**Kick-off: miniature planetary rover**

A university planetary-science laboratory wants a miniature solar-powered planetary rover. Students and instrument teams will drive it in a sand yard and in a cold vacuum chamber that larger test vehicles don't fit. We will build two a year.

- **Mass:** 1.3 kg complete.
- **Size:** ready to drive, it fits a case 280 mm wide, 220 mm long and 220 mm high inside.
- **Power:** 2.9 W at 15 V in full sun, whichever way up it lies. It may stand dark for weeks, and must start unaided when light returns. It must not sag when the light goes.
- **Ground:** loose sand, 20° slopes, 40 mm stones, 40 mm of clearance under the body, all at full Earth weight. If it tips onto its back it rights itself.
- **Environment:** fine dust, vacuum, down to -40 °C.
- **Knocks:** 50 N upward on a wheel, or 50 N down on its top.
- **Instruments, supplied by the laboratory:**
  - an X-ray spectrometer, 32 x 28 x 30 mm and 80 g, whose 22 mm round head must look out of the body;
  - an infrared spectrometer, 15.5 x 21 x 24 mm and 22 g;
  - an 11 mm square image sensor.
- **View:** camera and infrared spectrometer look at the same spot. It can be aimed 25° to either side and 25° up or down while the rover stands still. Pictures must be sharp far off, at about 2 m, and closer than 100 mm, in at least eight colour bands.
- **Link:** commands and data go by radio.
- **Cost:** €60,000 each, without the instruments.

We are an instrument maker with a general precision shop: grinding, spark erosion, sheet metal, turning, welding, milling and gear cutting. Outside suppliers cast, mould, laser-cut, print in plastic and metal, coat, and assemble circuit boards.

The designer's answer:

**Getting off its back**

Righting itself decides the layout. A rover on fixed axles, or on passive rockers, has nothing to push with once it lies on its roof. So each wheel goes on its own driven strut, which also raises the body, aims it and lifts a wheel onto a stone.

I put all four struts on one shoulder axis through the middle of the body. With 77 mm between centres and a 65 mm wheel, a rim reaches 109.5 mm from that axis, well past either end of a 140 mm body. With separate axes 50 mm off centre, the same strut would get only 59.5 mm past the middle toward the far end, short of the 70 mm it needs. The price is two struts per side on nested bearings. They can't pass each other, so two pins on the rear strut stop them before the wheels touch.

Steering is by skidding. Pivoting wheels would need four more motors, against both the mass and the cost aim.

With the struts 40° below level, the shoulder axis is 32.5 + 77 sin 40° = 82 mm up. The underside is 33 mm below it, which leaves 49 mm of clearance.

**What a shoulder must lift**

The pieces add up to about 1.47 kg, so I use 14.4 N. With one wheel lifted, two diagonal neighbours carry half each, 7.2 N. About 1 N of that is wheel and strut, which doesn't load the shoulder. That leaves 6.2 N x 59 mm = 0.37 N m.

One small brushless gearmotor, 10 mm across with a 256:1 head, gives 0.1 N m at 0.25 A. An 18-tooth pinion on an 80-tooth gear makes 0.1 x 4.44 x 0.97 = 0.43 N m at the shoulder. At rest on four wheels each shoulder needs (3.6 - 1.0) N x 59 mm = 0.15 N m. The motor's detent holds 0.05 x 4.44 = 0.22 N m, so I leave out a brake.

A 50 N knock on a wheel would wreck the gearhead, so each ring gear is squeezed between phenolic linings by a 70 N wave washer. It slips at 2 x 0.35 x 70 N x 12.5 mm = 0.61 N m. With friction anywhere from 0.25 to 0.49 it stays between the rated torque and the 0.86 N m that a stalled motor gives. The washer's own force varies too, so each clutch's slip has to be measured and its washer shimmed.

The rear strut's ring turns on a fixed hollow titanium spindle, and the front strut's ring turns round that in the shoulder housing. At the tread's outer edge the knock acts 68.5 mm outside the spindle's bearing shoulder: 3,425 N mm over 74 mm³ is 46 MPa, and the titanium yields at 275 MPa. Each pinion runs in two bearings of its own and floats on the motor shaft, so the gearhead gets torque only. A film potentiometer reads each ring, so a slip loses no position.

**Wheels and their leads**

A drive shaft down each strut would mean two more shafts through each shoulder. I put the same gearmotor inside the wheel instead, in a tube that serves as the axle. The two 12 x 18 mm bearings on it lie equally far from the middle of the tread, and an Oldham coupling keeps side load off the motor. On a 20° slope each wheel needs 14.4 N x sin 20° / 4 x 32.5 mm = 0.04 N m, against 0.1 N m.

The drum has a 0.8 mm wall and 18 cleats, 3 mm high. They are helical: each sweeps 52° across the tread and they stand 20° apart, so at least two are always under the wheel. Left- and right-handed drums cancel each other's side thrust.

Each motor's eight-core lead runs through the hollow strut, loops round the hub and enters the spindle. I accept twisting leads and a range of one full turn instead of slip rings. The processor must therefore remember each strut's turns. Plugs and crimped ferrules are shut in a two-piece bung in the spindle, so a tug never reaches a plug.

**Sun on both faces, and no battery**

A battery left dark for weeks at -40 °C may not start the rover. I use cells alone, with a small capacitor store. Fourteen 20 x 40 mm cells on the deck form two strings of seven, for 15 V x 0.195 A = 2.9 W. Fourteen more under the belly do the same when it lies on its back. Eight 1 F capacitors in series give ½ x 0.125 F x (15² - 6.6²) = 11 J, or 3.8 s at 2.9 W, to bridge the moment when neither face sees the sun. The converter waits for 12.5 V before it starts, so weak light gives short spells of work and no hang-up.

**Looking out through one hole**

A camera mast would be the first thing to break in a roll. Turning the whole rover to aim disturbs the ground and costs power. So camera and infrared spectrometer share one 24 mm window and one small mirror. A beam splitter sends visible light down through a nine-place filter wheel to the sensor, and infrared on to a fold mirror and the spectrometer. Two close-up lenses, for 2 m and 70 mm, swing in front of the camera lens.

Coils turn the mirror by a magnet on its back: 0.14 A m² x 0.36 mT = 0.05 mN m, about a hundred times the friction of its jewels. Filter wheel and lens changer sit directly on two more of the same gearmotor. It is far stronger than they need, but one type bought ten times suits the price.

**Making two a year**

No mould or die pays at this volume. Body walls, shoulder housings, struts and optical mounts are milled from 6061 aluminium, the body walls pocketed to 1.5 mm. Tubes and caps are turned. A drum is turned as a thick ring, its cleats are ball-milled, and it is bored thin last. Gears are hobbed, in brass against stainless pinions, because they run on dry film. Linings, washers and lids are laser-cut. The belly guard is printed nylon, since its grille would be slow to mill. Deck, floor and belly are circuit boards, so they close the body and carry the wiring too.

Cold matters at the bearings. A 27 mm aluminium seat shrinks 0.022 mm more than the steel ring over 60 K. The seats have 0.025 mm of play, filled with silicone.

Assembly starts from the lower bench: mirror and lens changer, then both complete shoulders, the X-ray spectrometer, and the upper bench with camera and infrared spectrometer hung under it. Boards, walls and tray follow, then the legs, and the deck last to spare its cells. For service, the hollow gland unscrews and the bung draws out with both legs' plugs. The deck lifts on service loops.

**Against the brief**

- **Mass:** missed. About 1.47 kg, 13% over. Struts, benches and the shoulders' steel rings weigh under 0.3 kg together and can't give up 0.17 kg alone, so wheels and body walls must become lighter too; how far the 50 N knocks allow that has to be worked out. Can the laboratory accept what then remains above 1.3 kg?
- **Size:** met, 245 x 183 x 188 mm in the driving stance, for a case of 280 x 220 x 220 mm.
- **Power:** not shown. Under the belly the cells' ratings give 2.9 W with nothing to spare, and warm cells give less voltage; how much less has to be worked out. On the deck a rod across a cell would shade about 15% of it and hold back its string: 15 V x 0.18 A = 2.7 W. So the rod lies on the board, in the 7 mm gap between the two outer cells of its row, where it shades none with the sun overhead. Both faces are to be tested. Rated torque on all drives at once is not possible, and the instruments work while the rover rests.
- **Start after dark:** to be tested, above all at -40 °C.
- **Standing without power:** met on four wheels on level ground, 0.22 against 0.15 N m, and 0.20 N m with the struts level. On a slope, where the lower pair carries more, to be tested. With a wheel lifted the detent alone would miss: 0.37 N m overcomes it, and the body sinks until that wheel touches. So the processor puts a lifted wheel down as soon as the store falls to 12.5 V. From level that is 40° at 85° a second without load, about 0.5 s, and the 7 J left last 2.4 s at 2.9 W. This is to be tested, above all at -40 °C.
- **Clearance:** met, 49 mm against 40 mm.
- **Stones:** to be tested. Bringing a strut level lifts its wheel 49 mm. But a level strut that carries half the rover needs 6.2 N x 77 mm = 0.48 N m, more than the rated 0.43, so the others must stay near their stance.
- **Slopes:** torque is enough against the weight; drag and grip in sand are to be tested.
- **Righting, dust, vacuum and cold:** to be tested.
- **Knocks:** to be tested. The sums above cover only the clutch and the spindle. 50 N on the top puts (12.5 + 2.6) N x 59 mm = 0.89 N m on each shoulder, so the clutches slip and the body drops on its guard. What guard, walls and struts bear must be calculated before release.
- **Instruments:** met; all three are housed, and the X-ray head looks out through a hole in the rear wall, 0.5 mm behind its outer face.
- **Aim:** met for the central ray, 25° to either side and 25° up or down, also both at once. On the side away from the camera that takes 22° of mirror tilt, which a range of 21° would miss, so the mirror has 23°. Its ears then swing 12.8 mm from the pan axis, and the coil former leaves them 13 mm. At the window the ray is at most 7.1 mm aside and 7.7 mm up, 10.5 mm from the middle of an opening of 12 mm radius. But the 30 mm f/2 lens takes a beam 15 mm wide, and the rim cuts into it there. The light that is left has to be worked out, and the window widened if it is too little. With pan and tilt both at their limits the ray is cut off.
- **Focus, and both instruments on one spot:** to be tested.
- **Colour bands:** met, nine against eight.
- **Radio:** to be tested. The aerial is superelastic wire that bends flat under the overturned rover: 0.2 / 4.2 = 4.8% strain, where it recovers from 8%. At -40 °C it does so only if the alloy's transition lies lower, which the order must specify.
- **Cost:** not costed; it must be, against the €60,000, before release. One gearmotor type, stock bearings, skid steering and no tooling serve it.

The model that follows doesn't have the lighter wheels and body walls yet, and its weight holds up its release for making, as do the open sums on knocks and cost. The rule for a lifted wheel is software, and must be in before the first drive.

design.py (build123d, millimetres) builds the pieces and their assembly, and ends with product, the parts list, where each made piece names the folder of its shop programs. Its other words: bodies: what moves as one, the first standing still; joins: how the copies of a body hold; joints: a tree, each at 0 in the pose drawn; stops: copies that meet at the end of a range; couples: gears, screws, belts and cables; rolls: how it runs on the floor; cables: drawn only; order: each copy with the way it comes from, and how far; show: about six seconds of the product at work; along: threaded on before the wire is fixed; yearly: how many are made in a year; spec: the ratings, loads, sizes and flows of such a product; drives: what moves each axis. Part 1 of 4:

FILE: design.py
"""A solar-powered rover with four cleated wheels, each on its own driven strut."""
import math

from build123d import *


# The body's places are measured from the middle of the shoulder axis; the front faces -y.
# A "station" is a distance outward from the centre plane, along the shoulder axis.

# ---------------------------------------------------------------- threads and fits
PITCH = {1.6: 0.35, 2: 0.4, 5: 0.8}
CLEAR = {1.6: 1.8, 2: 2.2}
SINK = {1.6: 3.6, 2: 4.5}  # ISO 7046, ISO 10642
FINE_PITCH = 0.5
SLIP = 0.04  # taken off the diameter of a pilot
BOND = 0.05  # the play in a bonded seat
SEAT_PLAY = 0.025  # a bearing's thin outer ring is bedded in silicone, which takes up what an aluminium seat shrinks in the cold
JOURNAL_PLAY = 0.01  # its inner ring slides (g6)
END_FLOAT = 0.1  # of what floats on a shaft
LEAD_IN = 0.3
THREAD_DEPTH = 4.2  # of a blind M1.6
DOWEL, DOWEL_REACH, DOWEL_HOLE = (2, 5), 3, 3.8  # ISO 2338 m6 in H7 holes: how far it stands out, and a blind hole's depth
DIAMOND, DIAMOND_LAND, DIAMOND_WAIST = (1.95, 3.2), 0.5, 1.3  # a diamond pin's head: it takes up 0.08 each way in the distance of two dowel holes
DIAMOND_SHANK = 2.02  # ground to h6 it is tight in any H7 dowel hole, so that the pin can't turn

# ---------------------------------------------------------------- body
HALF_W, HALF_L, HALF_H = 63, 70, 21
SKIN, SIDE_LAND, END_LAND = 1.5, 5, 4.5
SIDE_POCKET = (120, 36.4)
POCKET_R = 3.5
EDGE_X, CORNER_Y, END_SCREW_Z = 60.5, 62.5, 13
RAIL_SCREW = (34, 67.5)
RAIL_TOP, RAIL_BOTTOM, END_POCKET_X = 17, -18, 55
END_LAND_X = HALF_W - SIDE_LAND - 0.1
PCB = 1
TRAY_H = 11
TRAY_BOSS, TRAY_SEAT, TRAY_COUNTERBORE = 9, 4, 3.3
TRAY_OPENING, TRAY_LEDGE, TRAY_RIB, TRAY_PILLAR, BAY_R = (107, 130), 1, (1.2, 3.5), 4, 3.2
BELLY_SIZE, BELLY_R, BELLY_T = (111, 134), 2.5, 1.2
GUARD_T, GUARD_WINDOW, GUARD_SEAT, GUARD_HOLE, GUARD_NOTCH = 3, (20.6, 41.3), 1.4, 2, 4
BELLY_SEAT = GUARD_T + BELLY_T - TRAY_H
WINDOW_X, WINDOW_D = -37, 24
GLASS_D, GLASS_T, GLASS_LIP = 26, 1.5, 1
FITTING_X, FITTING_SIZE, FITTING_SCREW, FITTING_PROUD = -9, (19, 12), 11, 0.5
FITTING_FLANGE = (19, 27, 3)
LASER_X, LASER_D, LASER_L, LASER_WELL = 3.5, 7, 7, 10
FRONT_EYE_X = -5.7
EYE_D, EYE_L, EYE_LENS, EYE_FLANGE = 4.7, 3, 1, (5.4, 0.4)  # TO-46
PINHOLE = 1.5
EYE_BOSS, PINHOLE_T = 8, 0.4  # through so thin a floor a sun detector sees 75 degrees to each side
EYE_SEAT = PINHOLE_T + EYE_LENS + EYE_L - EYE_FLANGE[1]
FRONT_EYE_SEAT = SKIN + FITTING_PROUD - EYE_L + EYE_FLANGE[1]
SIDE_EYE = (35, -6.5)
REAR_EYE = (-35, 0)
CORNER_SCREWS = [(i * EDGE_X, j * CORNER_Y) for i in (-1, 1) for j in (-1, 1)]
DECK_SCREWS = CORNER_SCREWS + [(i * RAIL_SCREW[0], j * RAIL_SCREW[1]) for i in (-1, 1) for j in (-1, 1)]
MIDDLE_SCREWS = [(-EDGE_X, 0), (EDGE_X, 0)]
END_SCREWS = [(i * EDGE_X, j * END_SCREW_Z) for i in (-1, 1) for j in (-1, 1)]

# ---------------------------------------------------------------- deck
CELL, SMALL_CELL, CELL_T, GRID_T = (20, 40), (10, 20), 0.5, 0.15
BUSBAR, FINGER, FINGERS, SMALL_FINGERS = 0.8, 0.35, 15, 3
MAIN_BUSBAR, END_STRIP, SOLDER_LAND = 1.3, 1.2, (2.6, 1.8, 6)  # the land's width, length, and distance from the cell's end
TAB_W, TAB_X, TAB_FOOT = 8, 5, 0.7
ROW_Y, ROW_X = 48.5, (-47.7, -20.3, 0, 20.3, 47.7)
WING = (41.8, 14.5)
CELLS = [  # x, y, turn; the first seven form the front string
    (-WING[0], -WING[1], 90), *[(x, -ROW_Y, 180) for x in ROW_X], (WING[0], -WING[1], -90),
    (WING[0], WING[1], -90), *[(-x, ROW_Y, 180) for x in ROW_X], (-WING[0], WING[1], 90)]
BELLY_PITCH, BELLY_BAYS = (21.8, 44.9), (5, 3)
BELLY_CELLS = [(i * BELLY_PITCH[0], j * BELLY_PITCH[1] - TAB_FOOT / 2, 0) for j in (-1, 0, 1) for i in (2, 1, 0, -1, -2) if i or j]
RIBS_X, RIBS_Y = ([(k - count / 2) * pitch for k in range(1, count)] for pitch, count in zip(BELLY_PITCH, BELLY_BAYS))
PILLARS = [(x, y) for x in RIBS_X for y in RIBS_Y]
PYRAMID, PLINTH, PYRAMID_H, PYRAMID_LEAN = 42, 3, 13.5, 41
PYRAMID_SCREWS = [(10, -10), (-10, 10)]
PYRAMID_ROOM, PYRAMID_CELLAR, PYRAMID_BOSS, PYRAMID_WIRE, PYRAMID_WIRE_D = (24, 11), (37.6, 3.5), 4, 16.5, 2
SUN_PAD, PLATED_HOLE = 0.9, 0.8
BUSH_D, BUSH_L, BUSH_HEAD, BUSH_HOLE, BUSH_HOLE_X = 8, 8.5, (12, 1.2), 0.8, 0.8
BUSH_THROAT, BUSH_BELL = (2.7, 7), 4  # laid flat over this bell the wire is strained 4.8%, and it recovers from 8%
AERIAL_WIRE, AERIAL_H, AERIAL_R, AERIAL_FOOT = 0.4, 70, 3, 0.7
ROD_D, ROD_END, ROD_L, ROD_AT = 2.6, (4.8, 4), 38, (34, 45)  # its middle, in the gap between two cells
ROD_SOLE = 1

# ---------------------------------------------------------------- gearmotor, bearings, potentiometer
MOTOR_D, MOTOR_L, GEARHEAD_L = 10, 30, 14
MOTOR_BOSS, MOTOR_HOLES, MOTOR_WALL = 4, 3.5, 1.5
SHAFT_D, SHAFT_L, SHAFT_FLAT, FLAT_START, CARRIER = 2, 9, 0.75, 3, (4.5, 4, 3.2)
MOTOR_LEAD, TAIL_BLOCK, TAIL_OFFSET = 1.2, (2.6, 3.2, 1.6), 1.4  # its own lead is moulded into a block, and leaves it across the tail
MOTOR_VOLTS, MOTOR_RPM, MOTOR_OHMS, HEAD_EFFICIENCY = 5, 63, 11, 0.6  # the speed is the 256:1 head's without load; the winding has 9.5 ohm, driver, shunt and lead 1.5
MOTOR_IDLE, MOTOR_LIMIT = 0.02, 0.25  # amperes without load, and for longer than a second
MOTOR_TORQUE, MOTOR_PEAK = (round(HEAD_EFFICIENCY * MOTOR_VOLTS / (MOTOR_RPM * math.tau / 60) * (amperes - MOTOR_IDLE), 2)
                            for amperes in (MOTOR_LIMIT, MOTOR_VOLTS / MOTOR_OHMS))  # 0.1 N m, and 0.2 stalled
NANO, NANO_R, NANO_TONGUE = (3.2, 2, 4), 0.6, (2.4, 1.2, 1.5)  # an 8-way strip connector of 0.64 pitch
FERRULE, LEAD_SLOT, CUTTER_ROOM = (2, 3), 1.3, 1.1  # a square ferrule is crimped on a wheel's lead at each end of its loop
PINION_BEARING, SPINDLE_BEARING, WHEEL_BEARING, HUB_BEARING, BEARING_W = (4, 9), (10, 15), (12, 18), (20, 27), 4  # 684, 6700, 6701, 6704
BALL_SHARE = 0.54  # a ball's diameter to the bearing's section
PLATE_BEARING_W = 2.5  # a 684 without shields (ISO 618/4) is only so wide
TRACK, WIPER, TRACK_TAB = (23, 32, 0.5), (23, 28, 0.7), (4, 19.5)
FILTER_TRACK, FILTER_WIPER, FILTER_TAB = (11, 16, 0.5), (11, 15, 1), (3, 10)

# ---------------------------------------------------------------- shoulder, by stations
MODULE, GEAR_TEETH, PINION_TEETH, GEAR_W, BACKLASH = 0.4, 80, 18, 3, 0.04
GEAR_CENTRES = MODULE * (GEAR_TEETH + PINION_TEETH) / 2
GEAR_RATIO = GEAR_TEETH / PINION_TEETH
PINION_ANGLE, PINION_W, PINION_HUB = 16, 3.3, 6
CLUTCH_SEAT, CLUTCH_FLATS, CLUTCH_FLANGE, GEAR_WEB, GEAR_RECESS = 22, 20.6, (28, 1), 0.8, 28.6
LINING, CLUTCH_WASHER, WASHER_PLAY = (22.2, 27.8, 0.5), (27.8, 0.5), 0.2
WAVE_WASHER, WAVES, WAVE_FITTED, WAVE_DRAWN = (22.3, 27.5, 0.4), 3, 0.7, 0.9
CLUTCH_RING, CLUTCH_GROOVE, CLUTCH_LAND = (21.4, 24, 0.5, 1), 0.6, 0.6  # for a 22 shaft
C_WASHER = GEAR_WEB + 2 * LINING[2]  # heights above the ring's flange
C_WAVE = C_WASHER + CLUTCH_WASHER[1]
C_RING = C_WAVE + WAVE_FITTED + CLUTCH_WASHER[1]
C_FLATS, CLUTCH_L = C_WASHER - 0.3, C_RING + CLUTCH_RING[2] + CLUTCH_LAND
CLUTCH_FORCE, CLUTCH_FRICTION = 70, 0.35  # with friction from 0.25 to 0.49 it slips between the shoulder's rated 0.43 N m and the 0.86 that the gearhead bears
CLUTCH_TORQUE = round(2 * CLUTCH_FRICTION * CLUTCH_FORCE * (LINING[0] + LINING[1]) / 4000, 2)
S_PLATE, S_POSTS, S_DISC, S_HOUSING = 35.5, 38, 39, 53
HEAD_ROOM, MOTOR_PAD = (3.4, 1.4), 6.2  # for the motors' screws, behind the pinions' inner bearings
S_MOTOR = S_PLATE - HEAD_ROOM[1] - MOTOR_WALL
S_PINION = S_MOTOR + FLAT_START + END_FLOAT
S_REAR_GEAR = S_DISC + TRACK[2] + WIPER[2] + CLUTCH_FLANGE[1]  # the faces on which the two clutches bear
S_FRONT_GEAR = S_HOUSING - TRACK[2] - WIPER[2] - CLUTCH_FLANGE[1]
PINION_NECK, PINION_L, JOURNAL_END = S_POSTS + END_FLOAT - S_PINION, S_HOUSING - S_PINION, S_HOUSING + BEARING_W - S_PINION
PINION_BORE = (2.2, S_MOTOR + SHAFT_L + 0.5 - S_PINION)  # clears the broach beyond the shaft's end
S_WALL = HALF_W - SKIN
S_SPINDLE_BEARINGS = (42, 65.5)
S_FRONT_STRUT, S_REAR_STRUT, S_CAP, S_NUT, S_END = 65, 71.5, 77.5, 81.5, 84
HOUSING_FLATS, HOUSING_ROOM, HOUSING_PILOT, HOUSING_SLOT = (33, 36), 34, 30, 22.6
HOUSING_EAR, EAR_HOLE, DOWEL_POST = (26.5, 11.4, 6), 7.5, (24, 2.3)
HUB_SCREW = 13.5
HUB_SCREWS = [(i * HUB_SCREW, j * HUB_SCREW) for i in (-1, 1) for j in (-1, 1)]
FOOT_STATION, FOOT_Y, FOOT_DOWEL, HOUSING_THREAD = 55.2, 10, 5.5, 6.2
PLATE_EAR = (27.5, 12.5, 5)  # reach, half width, radius
SPINDLE_BORE, SPINDLE_MOUTH, MOUTH_THREAD = 7, 7.5, (8, 6.5)
GLAND, GLAND_BORE, GLAND_THREAD, GLAND_LIP, GLAND_SLOT = (7.3, 11.5), 4.4, 5, 1, 1.2
BUNG_WALL, PLUG_FLOAT = 1.5, 0.4
B_PLUG = BUNG_WALL + PLUG_FLOAT + NANO[2]  # along the bung: the connectors' mating faces, and the ferrules' middle
B_FERRULE = 2 * B_PLUG + FERRULE[1] / 2
BUNG_L = B_FERRULE + FERRULE[1] / 2 + BUNG_WALL
S_BUNG = S_END - GLAND[1] - BUNG_L
LEAD_PAIR = [(i * (NANO[1] / 2 + BOND), 0) for i in (-1, 1)]
SPINDLE_FLANGE, SPINDLE_PILOT, SPINDLE_SCREW = (20.5, 2), 12, 8
REAR_RING_D, REAR_RING_BORE, FRONT_RING_BORE = 17, 12.2, 17.6
SNAP_RING, SNAP_GROOVE = (13.4, 15.6, 0.5, 3), (15.66, 0.56)  # for a 15 bore
CAP_D, HUB_NUT_D, HUB_NUT_FLATS = 24, 13.5, 12
SPINDLE_SLEEVE, SPACER_COLLAR, HUB_SPACER = (10.05, 11.6), (14.6, 1.5), (20.05, 22)

# ---------------------------------------------------------------- strut
STRUT_L, STRUT_T, HUB_R, TIP_R, TIP_HOLE, STRUT_CHAMFER = 77, 5.5, 17, 11, 9, 0.5
LID_T, LID_START, LID_INSET, LID_PLAY, LID_SCREW_X = 1.5, 12.5, 1, 0.3, 15.5
CHANNEL, CHANNEL_INSET, CHANNEL_DEPTH, CHANNEL_NECK = (20, 69), 2.6, 4.2, 3.4
WIRE_HOLE_X, WIRE_HOLE_D = 23, 3.6  # it passes the lead's plug, which is 3.35 across its corners
GRIP_X, GRIP = 32, (7, 6)  # an island in the channel holds the lead's ferrule
GRIP_FLOOR = LID_T + FERRULE[0] + BOND
LUG, LUG_R, STOP_PIN, STOP_SEAT = (34, 17), 2.5, (2.5, 10), 2.48
FRONT_SEAT, REAR_SEAT = (20, 19), (15, 14)  # on the rings: diameter and thread, and across the two flats that carry the torque
FRONT_NUT, REAR_NUT, NUT_PLAY, SPANNER_HOLE = (26, 2.2), (21, 2.3), 0.4, 1.5
FELT_T, FELT_FITTED, STRUT_FELT, CAP_FELT = 1.5, 1.25, (17, 24), (11.6, 21)
S_FRONT_NUT, S_REAR_NUT = S_REAR_STRUT - FELT_FITTED - FRONT_NUT[1], S_CAP - FELT_FITTED - REAR_NUT[1]

# ---------------------------------------------------------------- wheel, outward from the strut's inner face
WHEEL_D, DRUM_D, TREAD = 65, 59, 31
CLEATS, CLEAT_LEAD, CLEAT_T, CLEAT_R = 18, 216, 0.7, 3.2
TEETH, TOOTH_DEPTH, TOOTH_ROOT, TOOTH_ANGLE = 12, 1.3, 0.2, 80
W_FLANGE, W_NOSE, W_DRUM, W_TIP = 5, 6.5, 8, 47
W_BEARING, W_MOTOR, SHIM = 9.5, 36, (12.05, 14, 0.1)
W_RIM = W_DRUM + TREAD
W_TUBE_END = W_MOTOR + MOTOR_WALL
TUBE_FLANGE, TUBE_SCREW = (19, 3.5), 7.6
DRUM_FLANGE_BORE = 50
DRUM_WALL, DRUM_FLANGE_T, RIM_T, RIM_SCREW = 0.8, 3, 1.2, 26.8
SLEEVE_D, SLEEVE_BORE, SLEEVE_SCREW, SLEEVE_NECK, CAP_GROOVE = 25, 16.4, 10.8, (18.6, 8.5, 24.5), 3.2
HUB_FLANGE_T, HUB_DOME, HUB_CROWN, HUB_BOSS, RETAINER_T = 1.5, (18, 2.7, 3.7), (15, 1), 9, 1
DOG_NOSE, DOG_DISC, DOG_TANG = (3.4, 1.1), (8, 0.6), (6.4, 3.6)
SLIDER, SLIDER_R, SLIDER_SLOT, COUPLING_FLOAT = (11.2, 8, 2.5), 1.6, (8.2, 1.05), 0.3  # it floats so far each way across the axis, and as much along it
W_DOG = W_MOTOR + FLAT_START + END_FLOAT
W_SLIDER = W_DOG + DOG_NOSE[1] + DOG_DISC[1]
CONE_T, CONE_SPIGOT = 1, 3
STUB_D, NUT_D, NUT_H = 5, 9, 4.2  # DIN 546 M5
STUB_RELIEF = (3.9, 1.3)

# ---------------------------------------------------------------- pose
STANCE = 40
RAISED = 0
HUB_Z = WHEEL_D / 2 + STRUT_L * math.sin(math.radians(STANCE))

# ---------------------------------------------------------------- optical bench
BENCH_LOW, BENCH_HIGH, UPPER_T = -18, 13, 2
LOWER_SIZE, UPPER_SIZE = (115.6, 130), (115, 128)
POSTS, POST_FLATS, POST_THREAD = [(-52, -23), (-52, 58), (52, 58)], 5, 5  # the fold block is the fourth
LOWER_WINDOWS = [(-27, 0, 44, 41), (27, 0, 44, 41), (-32, 46.5, 28, 29), (32, 46.5, 28, 29), (0, 36.5, 28, 17), (8, -44, 24, 34), (-26, -34, 22, 14),
                 (-47.5, -37, 13, 10), (-20, -53, 11, 16), (47.5, -39, 13, 12)]  # x, y, width, length
UPPER_NOTCHES = [(-25, -53, 82, 48), (-51, 13.8, 40, 62.4), (51, 13.8, 40, 62.4), (0, 70, 60, 21)]
UPPER_WINDOWS = [(0, -10, 24, 22), (0, 27, 44, 38)]
LEAD_HOLE, LEAD_WAY = 4, (14, 5)  # the slot passes a 9-way plug
BEAM_Y = -55
FORMER, FORMER_L, FORMER_ROOM, FORMER_PORT = 30, 23, 26, 16
PEDESTAL, FORMER_SCREW, FORMER_DOWEL = (20, 16), 6.5, 5.5
SIDE_COIL, END_COIL, COIL_BAND, COIL_T = (29, 23), (31, 31), 2.5, 2
GIMBAL, GIMBAL_ROOM, GIMBAL_T, GIMBAL_PLAY = (27, 23), (21.6, 18), 2.6, 0.3
MIRROR, MIRROR_T, MAGNET = (21, 15), 0.8, (8, 3)
PIVOT_SHIFT = round((GIMBAL_T / 2 + MIRROR_T) / math.sqrt(2), 1)  # puts the mirror's face where the window's axis meets the camera's
PIVOT, PIVOT_TIP, JEWEL, JEWEL_VEE, PIVOT_PLAY = (1, 4), (0.1, 0.85), (1.5, 1.2), (1.1, 0.6), 0.01  # the play is set as the pivots are bonded
PAN, TILT, STOP_MARGIN = 15, 23, 3
EAR, EAR_REACH, PAN_STOP, PAN_STOP_R = (4.5, 5, 1), 1.5, (1, 5), 6  # the ears stop the tilt; with the magnet they balance the mirror
CHANGER_X, CHANGER_ARM, CHANGER_ANGLE, CHANGER_PARK, CHANGER_PITCH = -10, 15.5, 30, 66, 46
CHANGER_Y = BEAM_Y + CHANGER_ARM * math.cos(math.radians(CHANGER_ANGLE))
CHANGER_Z = CHANGER_ARM * math.sin(math.radians(CHANGER_ANGLE))
BRACKET_T, BRACKET_R, BRACKET_FOOT, BRACKET_DOWEL, CHANGER_STOP_R = 3.6, 6.5, 11, 3.5, 8
SECTOR_T, SECTOR_HUB, SECTOR_L, SECTOR_RIMS, CLOSE_UP = 2, 8, 5.6, (4.5, 7.5), (10, 1.4)
CAMERA_X, CAMERA_LOW, CAMERA_BOX, CAMERA_WING = 32, -13, (-12, 8.3, -9, 7.5), (-6.5, 19.5)
CAMERA_SCREWS, CAMERA_DOWELS = [(5.6, 7.8), (-9.3, -6)], [(6.2, -6.8), (-9.3, 4.5)]
CUBE, CUBE_WELL, CUBE_SEAT, CUBE_RELIEF, APERTURE, LENS_STOP = 10, 14.4, 6, (3.95, 1.6), 7, 9.5
LENS, LENS_THREAD, LENS_SOCKET, LOCK_RING, LENS_OUT = (16.5, 14), (12, 6.5), 5, (16, 1.5), 2.5  # S-mount M12 x 0.5; it focuses 1 mm each way
RELAY, RELAY_SAG, RELAY_STOP = (6, 2), 0.5, 5.2  # f = -18, 10.3 before the camera's focus: it carries the infrared focus 14.4 further, to the slit
FILTER_ARM, FILTER_WHEEL, FILTER, FILTERS, FILTER_HUB = 13, (34, 1.5), (6, 1), 9, (8, 5.5)
FILTER_Z = CAMERA_LOW - 1.5
DETECTOR, DETECTOR_SINK = (11, 2.8), 1.6
FOLD_X, FOLD_SIDE, FOLD_ROOF, FOLD_MIRROR = 49.5, 14, 5, (11, 11, 1)
FOLD_SCREWS, FOLD_DOWELS, FOLD_THREAD = [(-4, -4.5), (4.5, 4)], [(4.5, -4.5), (0.5, 4.8)], 3.6
FOLD_FOOT_SCREW, FOLD_FOOT_DOWEL, LAMP_AT, LAMP = (4.8, -0.5), (0.5, -4.8), (-3, 3), (3, 6)
INFRARED, INFRARED_Y, INFRARED_SCREW, INFRARED_DOWEL = (15.5, 21, 24), -32, 7, 5
XRAY, XRAY_Y, XRAY_SNOUT, XRAY_SCREW = (32, 28, 30), 50, (22, 5.5), 10
XRAY_Z = BENCH_LOW + XRAY[2] / 2
SNOUT_FELT = (XRAY_SNOUT[0], 28, 5)  # squeezed to 4.5

# ---------------------------------------------------------------- boards
MAIN_X, MAIN_Y, MAIN_T, SPACER = 30, (-28, 58), 1, (4.5, 1)
MAIN_Z = BENCH_HIGH + UPPER_T + SPACER[1]
STANDOFFS, BOARD_SCREWS = ([(i * 19, y) for i in (-1, 1)] for y in (-5, 48.5))
MAIN_SCREWS = STANDOFFS + BOARD_SCREWS
STANDOFF_H, STANDOFF_FLATS, STANDOFF_STUD, STANDOFF_THREAD = HALF_H - MAIN_Z - MAIN_T, 4, 4, 2.5
ACCESS_HOLE = 4
RADIO_SCREWS = [(i * 42, j * 28) for i in (-1, 1) for j in (-1, 1)]
RADIO_HOLE, RADIO_SOCKET, COAX_HOLE, RADIO_COAX, RADIO_BELLY = (25, 56), (23, 46), (-25, 38), (2, 4), (0, -32)
DECK_SOCKET, DECK_COAX, BELLY_SOCKET, BELLY_EYE_PAD = (-49, 37), (-38, 30), (-20, -32), 6
SIDE_SOCKETS = {"coils": -22, "infrared": -22, "front wheel": -10.5, "rear wheel": 1.5, "potentiometers": 11.5, "lower shoulder": 21.5,
                "upper shoulder": 33.5, "side eye": 42.5, "deck": 51, "rear eye": 51}
FRONT_SOCKETS = {"fitting": -18.5, "changer": -8, "camera": 4, "filter": 16.5}
REAR_SOCKETS = {"x-ray": 0, "radio": 15}
SUPPLY_VOLTS, SUPPLY_MA = 15, 195
STORE, STORE_H = [(x, y) for y, way in ((-14.5, 1), (-6, -1)) for x in (-22, -13.5, 13.5, 22)[::way]], 12  # capacitors that stand in the lower bench's windows
DECK_PINS = ["+15V", "GND", "SUN0", "SUN1", "SUN2", "SUN3"]
RADIO_PINS = ["+15V", "GND", "+5V", "RADIO_SCK", "RADIO_MISO", "RADIO_MOSI", "RADIO_SELECT", "RADIO_RESET", "BOTTOM_EYE"]
BELLY_PINS = ["+15V", "GND", "+3V3", "BOTTOM_EYE"]

ON_TOP = (Align.CENTER, Align.CENTER, Align.MIN)
BELOW = (Align.CENTER, Align.CENTER, Align.MAX)


def polar(radius, angle):
    return radius * math.cos(math.radians(angle)), radius * math.sin(math.radians(angle))


def circle_of(radius, count, start=0):
    return [polar(radius, start + 360 * k / count) for k in range(count)]


def facing(origin, normal):
    """A place on a face that looks along normal."""
    return Location(Plane(origin, z_dir=normal))


def section(*corners):
    """Half a turned piece's section, from corners (diameter, z) or (diameter, z, chamfer)."""
    places, points = [Vector(c[0] / 2, c[1]) for c in corners], []
    for k, (corner, here) in enumerate(zip(corners, places)):
        ends = places[k - 1], places[(k + 1) % len(places)]
        points += [here + (end - here).normalized() * corner[2] for end in ends] if len(corner) > 2 else [here]
    with BuildSketch(Plane.XZ) as sketch:
        Polygon(*[(p.X, p.Y) for p in points], align=None)
    return sketch.sketch


def hull(*circles):
    """The outline of a belt round circles (x, y, r), which are listed anticlockwise."""
    with BuildSketch() as sketch:
        corners = []
        for (x0, y0, r0), (x1, y1, r1) in zip(circles, circles[1:] + circles[:1]):
            way = math.degrees(math.atan2(y1 - y0, x1 - x0) - math.acos((r0 - r1) / math.hypot(x1 - x0, y1 - y0)))
            corners.append((way, Vector(x0, y0) + polar(r0, way), Vector(x1, y1) + polar(r1, way)))
        with BuildLine():
            for (way, start, end), (_, following, _) in zip(corners, corners[1:] + corners[:1]):
                Line(start, end)
                TangentArc(end, following, tangent=polar(1, way + 90))
        make_face()
    return sketch.sketch


def gear(teeth):
    """An involute spur gear's outline, 20 degrees, with a tooth on +x."""
    pitch = MODULE * teeth / 2
    base, root, tip = pitch * math.cos(math.radians(20)), pitch - 1.25 * MODULE, pitch + MODULE

    def half(radius):
        involute = lambda r: math.tan(math.acos(min(base / r, 1))) - math.acos(min(base / r, 1))
        return math.degrees((math.pi * MODULE / 2 - BACKLASH) / (2 * pitch) + involute(pitch) - involute(radius))

    radii, step = (root, pitch, tip), 360 / teeth
    with BuildSketch() as sketch:
        with BuildLine():
            for k in range(teeth):
                rise, fall = ([polar(r, k * step + side * half(r)) for r in radii] for side in (-1, 1))
                ThreePointArc(*rise)
                ThreePointArc(rise[-1], polar(tip, k * step), fall[-1])
                ThreePointArc(*fall[::-1])
                ThreePointArc(fall[0], polar(root, (k + 0.5) * step), polar(root, (k + 1) * step - half(root)))
        make_face()
    return sketch.sketch


def drilled(diameter, depth):
    """A hole into the face at each current place."""
    Cylinder(diameter / 2, depth, align=BELOW, mode=Mode.SUBTRACT)


def tapped(size, depth):
    """A blind thread, with the tap drill three pitches deeper."""
    drilled(size, depth)
    drilled(size - PITCH[size], depth + 3 * PITCH[size])


def sunk(diameter, mouth):
    """A 90 degree countersink or lead-in."""
    Cone(diameter / 2, mouth / 2, (mouth - diameter) / 2, align=BELOW, mode=Mode.SUBTRACT)


def eye_seat(wall):
    """Into a wall's inner face: a sun detector's seat, and the pinhole behind which its dome stands."""
    drilled(EYE_FLANGE[0] + 0.2, wall - EYE_SEAT)
    drilled(EYE_D + 2 * BOND, wall - PINHOLE_T)
    drilled(PINHOLE, wall)


def shaft_bore():
    """A broached hole through the piece, which bears on the whole flat of a motor's shaft."""
    with BuildSketch() as bore:
        Circle(SHAFT_D / 2)
        with Locations((SHAFT_FLAT + JOURNAL_PLAY, 0)):
            Rectangle(SHAFT_D, SHAFT_D, align=(Align.MIN, Align.CENTER), mode=Mode.SUBTRACT)
    return bore.sketch


# ================================================================ body
def make_side_panel():
    """Radiator wall; its outer face is z = 0."""
    length = HALF_L - SKIN
    with BuildPart() as panel:
        Box(2 * length, 2 * HALF_H, SIDE_LAND, align=BELOW)
        with BuildSketch(Plane.XY.offset(-SKIN)):
            RectangleRounded(*SIDE_POCKET, POCKET_R)
            with Locations(SIDE_EYE):
                Circle(EYE_BOSS / 2, mode=Mode.SUBTRACT)
        extrude(amount=-SIDE_LAND, mode=Mode.SUBTRACT)
        drilled(HOUSING_PILOT, SKIN)
        with Locations(*HUB_SCREWS):
            drilled(CLEAR[2], SKIN)
        with Locations(facing((*SIDE_EYE, -SIDE_LAND), (0, 0, -1))):
            eye_seat(SIDE_LAND)
        z = EDGE_X - HALF_W
        with Locations(*[facing((i * length, j * END_SCREW_Z, z), (i, 0, 0)) for i in (-1, 1) for j in (-1, 1)],
                       *[facing((i * CORNER_Y, j * HALF_H, z), (0, j, 0)) for i in (-1, 1) for j in (-1, 1)]):
            tapped(1.6, THREAD_DEPTH)
        with Locations(*[facing((0, j * HALF_H, z), (0, j, 0)) for j in (-1, 1)]):
            drilled(1.6, HALF_H - SIDE_POCKET[1] / 2)
    return panel.part


def end_panel(islands=()):
    """A wall with a land between the side panels; its outer face is z = 0."""
    with BuildPart() as panel:
        Box(2 * HALF_W, 2 * HALF_H, SKIN, align=BELOW)
        Box(2 * END_LAND_X, 2 * HALF_H, END_LAND, align=BELOW)
        with BuildSketch(Plane.XY.offset(-SKIN)):
            with Locations((0, (RAIL_TOP + RAIL_BOTTOM) / 2)):
                RectangleRounded(2 * END_POCKET_X, RAIL_TOP - RAIL_BOTTOM, POCKET_R)
            for island in islands:
                with Locations(island):
                    Circle(EYE_BOSS / 2, mode=Mode.SUBTRACT)
        extrude(amount=-END_LAND, mode=Mode.SUBTRACT)
        with Locations(*END_SCREWS):
            drilled(CLEAR[1.6], SKIN)
        with Locations(*[facing((i * RAIL_SCREW[0], HALF_H, RAIL_SCREW[1] - HALF_L), (0, 1, 0)) for i in (-1, 1)]):
            drilled(1.6, HALF_H - RAIL_TOP)
    return panel.part


def make_front_panel():
    with BuildPart() as panel:
        add(end_panel())
        with Locations((WINDOW_X, 0)):
            drilled(WINDOW_D, END_LAND)
        with Locations((WINDOW_X, 0, -GLASS_LIP)):
            drilled(GLASS_D + 2 * BOND, END_LAND)
        with BuildSketch():
            with Locations((FITTING_X, 0)):
                RectangleRounded(*FITTING_SIZE, 2)
        extrude(amount=-SKIN, mode=Mode.SUBTRACT)
        with Locations(*[(FITTING_X, j * FITTING_SCREW) for j in (-1, 1)]):
            drilled(CLEAR[1.6], SKIN)
    return panel.part


def make_rear_panel():
    with BuildPart() as panel:
        add(end_panel([REAR_EYE]))
        with Locations((0, XRAY_Z)):
            drilled(XRAY_SNOUT[0] + 1, SKIN)
        with Locations(facing((*REAR_EYE, -END_LAND), (0, 0, -1))):
            eye_seat(END_LAND)
    return panel.part


def bays(outline):
    """What the tray's ribs leave of an outline."""
    with BuildSketch() as sketch:
        add(outline)
        with Locations(*[(x, 0) for x in RIBS_X]):
            Rectangle(TRAY_RIB[0], 2 * HALF_L, mode=Mode.SUBTRACT)
        with Locations(*[(0, y) for y in RIBS_Y]):
            Rectangle(2 * HALF_W, TRAY_RIB[0], mode=Mode.SUBTRACT)
        fillet([v for v in sketch.vertices() if min(*(abs(v.X - x) for x in RIBS_X), *(abs(v.Y - y) for y in RIBS_Y)) < TRAY_RIB[0]], BAY_R)
    return sketch.sketch


def make_tray():
    """The belly pan; its rim is z = 0. The belly goes in from below against its ribs, whose pillars pass a knock on to the floor and the bench."""
    with BuildSketch() as room:
        Rectangle(2 * (HALF_W - SKIN), 2 * (HALF_L - SKIN))
        with Locations(*[(i * HALF_W, j * HALF_L) for i in (-1, 1) for j in (-1, 1)]):
            Rectangle(2 * (HALF_W - EDGE_X) + TRAY_BOSS, 2 * (HALF_L - CORNER_Y) + TRAY_BOSS, mode=Mode.SUBTRACT)
        fillet([v for v in room.vertices() if abs(v.X) > HALF_W - 2 or abs(v.Y) > HALF_L - 2], POCKET_R + 1)
    with BuildSketch() as opening:
        RectangleRounded(*TRAY_OPENING, BAY_R)
    with BuildPart() as tray:
        Box(2 * HALF_W, 2 * HALF_L, TRAY_H, align=BELOW)
        extrude(Plane.XY.offset(BELLY_SEAT) * room.sketch, amount=-TRAY_H, mode=Mode.SUBTRACT)
        with BuildSketch():
            add(room.sketch)
            with Locations(*PILLARS):
                Circle(TRAY_PILLAR / 2, mode=Mode.SUBTRACT)
        extrude(amount=BELLY_SEAT + TRAY_RIB[1], mode=Mode.SUBTRACT)
        extrude(bays(room.sketch), amount=BELLY_SEAT + TRAY_LEDGE, mode=Mode.SUBTRACT)
        extrude(bays(opening.sketch), amount=-TRAY_H, mode=Mode.SUBTRACT)
        with Locations(*[facing((x, y, BELLY_SEAT), (0, 0, -1)) for x, y in PILLARS]):
            tapped(1.6, THREAD_DEPTH)
        with Locations(*CORNER_SCREWS):
            drilled(CLEAR[1.6], TRAY_H)
        with Locations(*[(x, y, -TRAY_SEAT) for x, y in CORNER_SCREWS]):
            drilled(TRAY_COUNTERBORE, TRAY_H)
    return tray.part


def make_guard():
    """A grille whose bars take the ground, and keep it 2.3 mm from the belly's cells; z = 0 bears on the belly."""
    with BuildPart() as guard:
        with BuildSketch():
            RectangleRounded(*BELLY_SIZE, BELLY_R)
            with GridLocations(*BELLY_PITCH, *BELLY_BAYS):
                Rectangle(*GUARD_WINDOW, mode=Mode.SUBTRACT)
        extrude(amount=GUARD_T)
        with Locations(*[(x, y, GUARD_T) for x, y in PILLARS]):
            drilled(GUARD_HOLE, GUARD_T)
            Box(GUARD_NOTCH, GUARD_NOTCH, GUARD_T - GUARD_SEAT, align=BELOW, mode=Mode.SUBTRACT)
    return guard.part


def make_fitting():
    """Holds the ranging laser and the front sun detector; z = 0 bears on the panel's inner face."""
    top = SKIN + FITTING_PROUD
    with BuildPart() as fitting:
        with BuildSketch():
            RectangleRounded(*FITTING_FLANGE[:2], 3)
        extrude(amount=-FITTING_FLANGE[2])
        with BuildSketch():
            RectangleRounded(FITTING_SIZE[0] - 0.2, FITTING_SIZE[1] - 0.2, 2)
        extrude(amount=top)
        with Locations((LASER_X, 0, top)):
            drilled(LASER_WELL, top)
            drilled(LASER_D + BOND, top + FITTING_FLANGE[2])
        with Locations((FRONT_EYE_X, 0, top)):
            drilled(EYE_D + 2 * BOND, top + FITTING_FLANGE[2])
        with Locations((FRONT_EYE_X, 0, FRONT_EYE_SEAT)):
            drilled(EYE_FLANGE[0] + 0.2, FITTING_FLANGE[2])
        with Locations((0, -FITTING_SCREW), (0, FITTING_SCREW)):
            drilled(1.6, FITTING_FLANGE[2])
    return fitting.part


# ================================================================ deck
BUSH_HOLES = [(i * BUSH_HOLE_X, 0) for i in (-1, 1)]
AERIAL_FEET = [(i * AERIAL_FOOT, 0) for i in (-1, 1)]
SUN_LEADS = [(x + u, y + v) for k, (x, y) in enumerate(circle_of(PYRAMID_WIRE, 4)) for u, v in circle_of(SUN_PAD, 2, 90 * k - 90)]
RADIO_SLOTS = [(-x, y) for x, y in (RADIO_HOLE, COAX_HOLE)]
PYRAMID_RUN = (PYRAMID_H - PLINTH) * math.tan(math.radians(PYRAMID_LEAN))


def make_pyramid():
    with BuildPart() as pyramid:
        Box(PYRAMID, PYRAMID, PLINTH, align=ON_TOP)
        with BuildSketch(Plane.XY.offset(PLINTH)):
            Rectangle(PYRAMID, PYRAMID)
        with BuildSketch(Plane.XY.offset(PYRAMID_H)):
            Rectangle(PYRAMID - 2 * PYRAMID_RUN, PYRAMID - 2 * PYRAMID_RUN)
        loft(ruled=True)
        Cylinder(PYRAMID_ROOM[0] / 2, PYRAMID_ROOM[1], align=ON_TOP, mode=Mode.SUBTRACT)
        with BuildSketch():
            RectangleRounded(PYRAMID_CELLAR[0], PYRAMID_CELLAR[0], POCKET_R)
            with Locations(*PYRAMID_SCREWS):
                Circle(PYRAMID_BOSS / 2, mode=Mode.SUBTRACT)
        extrude(amount=PYRAMID_CELLAR[1], mode=Mode.SUBTRACT)
        with Locations(*[(x, y, PYRAMID_H) for x, y in circle_of(PYRAMID_WIRE, 4)]):
            drilled(PYRAMID_WIRE_D, PYRAMID_H)
        with Locations((0, 0, PYRAMID_H)):
            drilled(BUSH_D, PYRAMID_H)
            drilled(BUSH_HEAD[0] + 2 * BOND, BUSH_HEAD[1])
        with Locations(*[(x, y, PYRAMID_H) for x, y in PYRAMID_SCREWS]):
            drilled(CLEAR[1.6], PYRAMID_H)
    return pyramid.part


def make_aerial_bush():
    """Insulates the aerial and holds it deep under a bell mouth, over which it bends when the rover lies on its back; z = 0 is flush with the pyramid."""
    shank, (head, lip), (throat, depth) = BUSH_D - BOND, BUSH_HEAD, BUSH_THROAT
    with BuildPart() as bush:
        revolve(section((0, -BUSH_L), (shank, -BUSH_L, LEAD_IN), (shank, -lip), (head, -lip), (head, 0), (throat, 0), (throat, -depth), (0, -depth)), Axis.Z)
        fillet(bush.faces().sort_by(Axis.Z)[-1].inner_wires().edges(), BUSH_BELL)
        with Locations(*BUSH_HOLES):
            Hole(BUSH_HOLE / 2)
    return bush.part


AERIAL_DROP = PYRAMID_H + PCB + 0.5
AERIAL_LEG = AERIAL_H + AERIAL_DROP - AERIAL_R
AERIAL_SPREAD = math.degrees(math.asin((AERIAL_R - AERIAL_FOOT) / AERIAL_LEG))


def make_aerial():
    """A hairpin of superelastic wire, which springs back after the rover has lain on it; its feet, at z = 0, are soldered under the deck."""
    x, z = polar(AERIAL_LEG, 90 - AERIAL_SPREAD)
    with BuildPart() as aerial:
        with BuildLine(Plane.XZ) as path:
            leg = Line((-AERIAL_FOOT, 0), (-AERIAL_FOOT - x, z))
            TangentArc(leg @ 1, (AERIAL_FOOT + x, z), tangent=leg % 1)
            Line((AERIAL_FOOT + x, z), (AERIAL_FOOT, 0))
        with BuildSketch(Plane((-AERIAL_FOOT, 0, 0), z_dir=(-x, 0, z))):
            Circle(AERIAL_WIRE / 2)
        sweep(path=path.wire())
    return aerial.part


def make_deck_rod():
    """It lies on a flat sole over its whole length."""
    end, near = ROD_END[0], ROD_END[1]
    taper = end - ROD_D
    with BuildPart() as rod:
        revolve(section((0, 0), (end, 0, 0.6), (end, near), (ROD_D, near + taper), (ROD_D, ROD_L - near - taper),
                        (end, ROD_L - near), (end, ROD_L, 0.6), (0, ROD_L)), Axis.Z)
        split(bisect_by=Plane((0, -ROD_SOLE, 0), z_dir=(0, 1, 0)))
    return rod.part


def make_deck():
    """The board that carries the upper cell strings; the leads of the pyramid and the aerial pass through it."""
    with BuildPart() as deck:
        Box(2 * HALF_W, 2 * HALF_L, PCB, align=ON_TOP)
        with Locations(*DECK_SCREWS, *MIDDLE_SCREWS, *PYRAMID_SCREWS):
            Hole(CLEAR[1.6] / 2)
        with Locations(*SUN_LEADS, *AERIAL_FEET):
            Hole(PLATED_HOLE / 2)
    return deck.part


def make_belly():
    """The board whose cell strings feed the rover when it lies on its back; it is fitted face down, turned about y."""
    with BuildPart() as belly:
        with BuildSketch():
            RectangleRounded(*BELLY_SIZE, BELLY_R)
        extrude(amount=BELLY_T)
        Hole(EYE_D / 2 + BOND)
        with Locations(*PILLARS):
            Hole(CLEAR[1.6] / 2)
    return belly.part


def make_radio_board():
    """The floor; it is fitted face down, turned about y."""
    with BuildPart() as board:
        Box(2 * HALF_W, 2 * HALF_L, PCB, align=ON_TOP)
        with Locations(*CORNER_SCREWS):
            Hole(CLEAR[1.6] / 2)
        with Locations(*RADIO_SCREWS):
            Hole(CLEAR[2] / 2)
        with BuildSketch():
            with Locations(*RADIO_SLOTS):
                SlotOverall(*LEAD_WAY)
        extrude(amount=PCB, mode=Mode.SUBTRACT)
        with Locations(*ACCESS_HOLES):
            Hole(ACCESS_HOLE / 2)
    return board.part


def make_main_board():
    with BuildPart() as board:
        with Locations((0, sum(MAIN_Y) / 2)):
            Box(2 * MAIN_X, MAIN_Y[1] - MAIN_Y[0], MAIN_T, align=ON_TOP)
        with Locations(*MAIN_SCREWS):
            Hole(CLEAR[2] / 2)
    return board.part


# ================================================================ shoulder
MOTOR_SEATS = [polar(GEAR_CENTRES, j * PINION_ANGLE) for j in (-1, 1)]  # the front strut's, the rear strut's
PLATE_MOTOR_SCREWS = [(x + i * MOTOR_HOLES, y) for x, y in MOTOR_SEATS for i in (-1, 1)]
SPINDLE_SCREWS = circle_of(SPINDLE_SCREW, 3, 180)


def eared(width, height, ear, blend):
    """The shoulder's outline, with an ear toward the two pinions."""
    reach, half, radius = ear
    with BuildSketch() as outline:
        RectangleRounded(width, height, 3)
        with Locations((reach / 2, 0)):
            RectangleRounded(reach, 2 * half, radius)
        fillet([v for v in outline.vertices() if abs(v.X - width / 2) < 0.01 and abs(abs(v.Y) - half) < 0.01], blend)
    return outline.sketch


def bearing_seat(outside, depth=BEARING_W):
    """For an outer ring, with its lead-in."""
    drilled(outside + SEAT_PLAY, depth)
    sunk(outside + SEAT_PLAY, outside + 2 * LEAD_IN)


def make_housing():
    """Carries the front ring's bearings and the pinions' outer ends; z = 0 is the end of its posts, the fifth of which clocks the motor plate."""
    face, wall, end = S_HOUSING - S_POSTS, S_WALL - S_POSTS, HALF_W - S_POSTS
    pilot = HOUSING_PILOT - SLIP
    with BuildPart() as housing:
        with BuildSketch():
            RectangleRounded(*HOUSING_FLATS, 3)
            Rectangle(HOUSING_FLATS[0], HOUSING_SLOT, mode=Mode.SUBTRACT)
            Rectangle(HOUSING_SLOT, HOUSING_FLATS[1], mode=Mode.SUBTRACT)
            with Locations((DOWEL_POST[0], 0)):
                Circle(DOWEL_POST[1])
        extrude(amount=face)
        extrude(Plane.XY.offset(face) * eared(*HOUSING_FLATS, HOUSING_EAR, 3.2), amount=wall - face)
        revolve(section((0, wall), (pilot, wall), (pilot, end, LEAD_IN), (0, end)), Axis.Z)
        Hole(HUB_BEARING[1] / 2 - 1)
        with Locations(facing((0, 0, 0), (0, 0, -1))):
            drilled(HOUSING_ROOM, face)
            sunk(HOUSING_ROOM, HOUSING_ROOM + 2 * LEAD_IN)
        with Locations(facing((0, 0, face), (0, 0, -1)), (0, 0, end)):
            bearing_seat(HUB_BEARING[1])
        with Locations(*[facing((x, y, face), (0, 0, -1)) for x, y in MOTOR_SEATS]):
            bearing_seat(PINION_BEARING[1])
            drilled(EAR_HOLE, wall - face)
        with Locations(*[facing((x, y, z), (0, 0, way)) for x, y in HUB_SCREWS for z, way in ((0, -1), (wall, 1))]):
            tapped(2, HOUSING_THREAD)
        with Locations(*[facing((i * FOOT_Y, j * HOUSING_FLATS[1] / 2, FOOT_STATION - S_POSTS), (0, j, 0)) for i in (-1, 1) for j in (-1, 1)]):
            tapped(1.6, THREAD_DEPTH)
        with Locations(*[facing((i * FOOT_DOWEL, j * HOUSING_FLATS[1] / 2, FOOT_STATION - S_POSTS), (0, j, 0)) for i in (-1, 1) for j in (-1, 1)],
                       facing((DOWEL_POST[0], 0, 0), (0, 0, -1))):
            drilled(DOWEL[0], DOWEL_HOLE)
    return housing.part

def make_motor_plate():
    """Carries the spindle and the pinions' inner bearings, and behind these the motors on a pad; z = 0 is the floor of the bearings' seats."""
    base, top, back = (s - S_PLATE for s in (S_POSTS, S_DISC, S_MOTOR))
    with BuildPart() as plate:
        extrude(eared(HOUSING_FLATS[0], HOUSING_FLATS[1] - 1, PLATE_EAR, 1.6), amount=base)
        with BuildSketch():
            Circle((HOUSING_ROOM - SLIP) / 2)
            Rectangle(HOUSING_FLATS[0], HOUSING_ROOM, mode=Mode.INTERSECT)
            with Locations(*MOTOR_SEATS):
                Circle(PINION_BEARING[1] / 2 + 0.8, mode=Mode.SUBTRACT)
        extrude(amount=top)
        extrude(hull((*MOTOR_SEATS[0], MOTOR_PAD), (DOWEL_POST[0], 0, DOWEL_POST[1]), (*MOTOR_SEATS[1], MOTOR_PAD)), amount=back, dir=(0, 0, 1))
        Hole(SPINDLE_PILOT / 2)
        with Locations(*SPINDLE_SCREWS):
            Hole(1.6 / 2)
        with Locations(*HUB_SCREWS):
            Hole(CLEAR[2] / 2)
        with Locations((DOWEL_POST[0], 0)):
            Hole(DOWEL[0] / 2)
        with Locations(*[(x, y, base) for x, y in MOTOR_SEATS]):
            bearing_seat(PINION_BEARING[1], base)
            drilled(EAR_HOLE, base + HEAD_ROOM[1])
            drilled(MOTOR_BOSS, base - back)
        with Locations(*[(x, y, base) for x, y in PLATE_MOTOR_SCREWS]):
            drilled(HEAD_ROOM[0], base + HEAD_ROOM[1])
            drilled(CLEAR[1.6], base - back)
        with Locations(facing((0, 0, 0), (0, 0, -1))):
            sunk(SPINDLE_PILOT, SPINDLE_PILOT + 2 * LEAD_IN)
    return plate.part


def make_spindle():
    """The fixed hollow axle, through which the wheel leads run; z = 0 bears on the motor plate."""
    flange, back, (mouth, deep) = SPINDLE_FLANGE[0], -SPINDLE_FLANGE[1], MOUTH_THREAD
    pilot, seat = SPINDLE_PILOT - SLIP, SPINDLE_BEARING[0] - JOURNAL_PLAY
    disc, shoulder, bung, end = (s - S_PLATE for s in (S_DISC, S_SPINDLE_BEARINGS[0], S_BUNG, S_END))
    with BuildPart() as spindle:
        revolve(section((SPINDLE_BORE, back, 0.5), (flange, back, LEAD_IN), (flange, 0), (pilot, 0), (pilot, disc), (seat + 1.4, disc + 0.5),
                        (seat + 1.4, shoulder), (seat, shoulder), (seat, end, 0.4), (mouth, end, 0.1), (mouth, end - deep),
                        (SPINDLE_MOUTH, end - deep), (SPINDLE_MOUTH, bung), (SPINDLE_BORE, bung)), Axis.Z)
        with Locations(*SPINDLE_SCREWS):
            drilled(CLEAR[1.6], SPINDLE_FLANGE[1])
    return spindle.part


def ferrule_seat(count):
    """For ferrules that lie along x, side by side along y; the cutter runs out sideways at both ends, and leaves them square shoulders."""
    length, width = FERRULE[1] + 2 * BOND, count * (FERRULE[0] + 2 * BOND)
    with BuildSketch() as seat:
        Rectangle(length, width)
        with GridLocations(length - CUTTER_ROOM, 0, 2, 1):
            SlotCenterToCenter(width, CUTTER_ROOM, rotation=90)
    return seat.sketch


def make_spindle_bung():
    """Two such halves, deep in the spindle, shut round both legs' connectors and their leads' ferrules, so that no pull or twist reaches a plug."""
    outside, face = SPINDLE_MOUTH - BOND, Plane((0, 0, 0), (0, 0, 1), (0, -1, 0))
    with BuildPart() as half:
        revolve(section((0, 0), (outside, 0), (outside, BUNG_L), (0, BUNG_L)), Axis.Z)
        split(bisect_by=face)
        with BuildSketch(face):
            with Locations((B_PLUG, 0)):
                RectangleRounded(2 * (NANO[2] + PLUG_FLOAT), 2 * (NANO[1] + 2 * BOND), CUTTER_ROOM / 2)
        extrude(amount=NANO[0] / 2 + BOND, mode=Mode.SUBTRACT)
        extrude(face * Pos(B_FERRULE, 0) * ferrule_seat(2), amount=FERRULE[0] / 2 + BOND, dir=face.z_dir, mode=Mode.SUBTRACT)
        with Locations(*LEAD_PAIR):
            Box(LEAD_SLOT, LEAD_SLOT, BUNG_L, align=ON_TOP, mode=Mode.SUBTRACT)
    return half.part


def make_lead_gland():
    """A hollow screw, M8 x 0.5, that holds the bung down; the leads twist freely in it, and leave over its round lip. z = 0 is its inner end."""
    (body, length), thread = GLAND, MOUTH_THREAD[0]
    with BuildPart() as gland:
        revolve(section((GLAND_BORE, 0), (body, 0, LEAD_IN), (body, length - GLAND_THREAD - (thread - body) / 2), (thread, length - GLAND_THREAD),
                        (thread, length), (GLAND_BORE, length)), Axis.Z)
        fillet(gland.faces().sort_by(Axis.Z)[-1].inner_wires().edges(), GLAND_LIP)
        with Locations((0, 0, length)):
            Box(2 * thread, CUTTER_ROOM, GLAND_SLOT, align=BELOW, mode=Mode.SUBTRACT)
    return gland.part


FRONT_TUBE, REAR_TUBE = HUB_BEARING[0] - JOURNAL_PLAY, REAR_RING_D - SLIP
FRONT_FLATS, REAR_FLATS = HALF_W - LEAD_IN - S_FRONT_GEAR, S_REAR_STRUT - S_REAR_GEAR
FRONT_RING_END, REAR_RING_END = S_FRONT_NUT + FRONT_NUT[1] - S_FRONT_GEAR, S_REAR_NUT + REAR_NUT[1] - S_REAR_GEAR
SNAP_Z, REAR_RING_FLOOR = S_SPINDLE_BEARINGS[0] - S_REAR_GEAR, S_SPINDLE_BEARINGS[1] + BEARING_W - S_REAR_GEAR


def flats(seat, start):
    """Two flats on a round seat, from start upward."""
    diameter, across = seat
    with Locations(*[(0, j * (across + diameter - JOURNAL_PLAY) / 2, start) for j in (-1, 1)]):
        Box(diameter, diameter, 2 * STRUT_T, align=ON_TOP, mode=Mode.SUBTRACT)


GROOVE_TOP = C_RING + CLUTCH_RING[2]
CLUTCH_NOSE = [(CLUTCH_SEAT, 0), (CLUTCH_SEAT, GROOVE_TOP - CLUTCH_GROOVE), (CLUTCH_RING[0], GROOVE_TOP - CLUTCH_GROOVE), (CLUTCH_RING[0], GROOVE_TOP),
               (CLUTCH_SEAT, GROOVE_TOP), (CLUTCH_SEAT, CLUTCH_L - 0.2), (CLUTCH_SEAT - 0.4, CLUTCH_L)]


def make_front_ring():
    """Carries the front strut on two flats, and its clutch's washers on two more; z = 0 is the face on which the clutch slips."""
    (flange, thick), shoulder = CLUTCH_FLANGE, S_HOUSING - S_FRONT_GEAR
    with BuildPart() as ring:
        revolve(section((FRONT_RING_BORE, -CLUTCH_L, LEAD_IN), *[(d, -z) for d, z in CLUTCH_NOSE[::-1]], (flange, 0), (flange, thick),
                        (HUB_SPACER[1], thick), (HUB_SPACER[1], shoulder), (FRONT_TUBE, shoulder), (FRONT_TUBE, FRONT_RING_END, LEAD_IN),
                        (FRONT_RING_BORE, FRONT_RING_END)), Axis.Z)
        flats(FRONT_SEAT, FRONT_FLATS)
        with Locations(Rot(180, 0, 0)):
            flats((CLUTCH_SEAT, CLUTCH_FLATS), C_FLATS)
    return ring.part


def make_rear_ring():
    """Carries the rear strut and its clutch in the same way. Both bearings go in from the flange's end."""
    (flange, thick), (groove, width) = CLUTCH_FLANGE, SNAP_GROOVE
    bore, seat = SPINDLE_BEARING[1] + SEAT_PLAY, REAR_SEAT[0] - JOURNAL_PLAY
    with BuildPart() as ring:
        revolve(section((bore, -thick, LEAD_IN), (flange, -thick), (flange, 0), *CLUTCH_NOSE, (REAR_TUBE, CLUTCH_L),
                        (REAR_TUBE, REAR_FLATS), (seat, REAR_FLATS), (seat, REAR_RING_END, LEAD_IN), (REAR_RING_BORE, REAR_RING_END),
                        (REAR_RING_BORE, REAR_RING_FLOOR), (bore, REAR_RING_FLOOR), (bore, SNAP_Z), (groove, SNAP_Z), (groove, SNAP_Z - width),
                        (bore, SNAP_Z - width)), Axis.Z)
        flats(REAR_SEAT, REAR_FLATS)
        flats((CLUTCH_SEAT, CLUTCH_FLATS), C_FLATS)
    return ring.part


def make_ring_gear():
    """Its web, at z = 0, is lined on both sides and squeezed between the ring's flange and a keyed washer: a knock on a wheel makes it slip, and spares the gearhead."""
    with BuildPart() as wheel:
        extrude(gear(GEAR_TEETH), amount=GEAR_W)
        Hole((CLUTCH_SEAT + SLIP) / 2)
        with Locations((0, 0, GEAR_W)):
            drilled(GEAR_RECESS, GEAR_W - GEAR_WEB)
    return wheel.part


def make_clutch_lining():
    return make_ring(*LINING)


def make_clutch_washer():
    """One lies on each side of the wave washer, keyed on the ring's flats, so that neither the spring nor its retaining ring is rubbed."""
    with BuildSketch() as bore:
        Circle((CLUTCH_SEAT + WASHER_PLAY) / 2)
        Rectangle(2 * CLUTCH_SEAT, CLUTCH_FLATS + WASHER_PLAY, mode=Mode.INTERSECT)
    with BuildPart() as washer:
        Cylinder(CLUTCH_WASHER[0] / 2, CLUTCH_WASHER[1], align=ON_TOP)
        extrude(bore.sketch, amount=CLUTCH_WASHER[1], mode=Mode.SUBTRACT)
    return washer.part


def spanner_holes(bore, outside):
    return circle_of((bore + outside) / 4, 4, 45)


def ring_nut(bore, outside, height):
    """With a fine thread, and four holes for a pin spanner."""
    with BuildPart() as nut:
        revolve(section((bore, 0), (outside, 0), (outside, height, 0.2), (bore, height)), Axis.Z)
        with Locations(*spanner_holes(bore, outside)):
            Hole(SPANNER_HOLE / 2)
    return nut.part


def make_front_strut_nut():
    return ring_nut(FRONT_SEAT[0], *FRONT_NUT)


def make_rear_strut_nut():
    return ring_nut(REAR_SEAT[0], *REAR_NUT)


FRONT_TEETH, REAR_TEETH = (s + way * (LINING[2] + GEAR_W / 2) - PINION_W / 2 - S_PINION for s, way in ((S_FRONT_GEAR, -1), (S_REAR_GEAR, 1)))


def pinion(teeth_from):
    """Runs in a bearing at each end, and floats on the flat of the motor's shaft, which so bears torque only; z = 0 is the end toward the motor."""
    journal = PINION_BEARING[0] - JOURNAL_PLAY
    with BuildPart() as wheel:
        revolve(section((0, 0), (journal, 0, LEAD_IN), (journal, PINION_NECK), (PINION_HUB, PINION_NECK), (PINION_HUB, PINION_L), (journal, PINION_L),
                        (journal, JOURNAL_END, LEAD_IN), (0, JOURNAL_END)), Axis.Z)
        extrude(Plane.XY.offset(teeth_from) * gear(PINION_TEETH), amount=PINION_W)
        extrude(shaft_bore(), amount=JOURNAL_END, mode=Mode.SUBTRACT)
        with Locations((0, 0, JOURNAL_END)):
            drilled(PINION_BORE[0], JOURNAL_END - PINION_BORE[1])
    return wheel.part


def make_front_pinion():
    return pinion(FRONT_TEETH)


def make_rear_pinion():
    return pinion(REAR_TEETH)


SPACER_L = S_SPINDLE_BEARINGS[1] - S_SPINDLE_BEARINGS[0] - BEARING_W
HUB_SPACER_L = HALF_W - S_HOUSING - 2 * BEARING_W


def make_bearing_spacer():
    """Stands between the inner rings, so that the hub nut doesn't load the balls; its collar centres it until the spindle comes."""
    (bore, outside), (collar, width) = SPINDLE_SLEEVE, SPACER_COLLAR
    near, far = (SPACER_L - width) / 2, (SPACER_L + width) / 2
    with BuildPart() as spacer:
        revolve(section((bore, 0, 0.2), (outside, 0), (outside, near), (collar, near), (collar, far), (outside, far), (outside, SPACER_L), (bore, SPACER_L)), Axis.Z)
    return spacer.part


def make_hub_spacer():
    """Does the same for the front strut's nut; it is faced to the width of the housing's land."""
    return make_ring(*HUB_SPACER, HUB_SPACER_L)


def make_strut_felt():
    """Keeps sand out of the gap between the two rings."""
    return make_ring(*STRUT_FELT, FELT_T)


def make_cap_felt():
    return make_ring(*CAP_FELT, FELT_T)


def make_snout_felt():
    """Shuts the rear panel round the X-ray head."""
    return make_ring(*SNOUT_FELT)
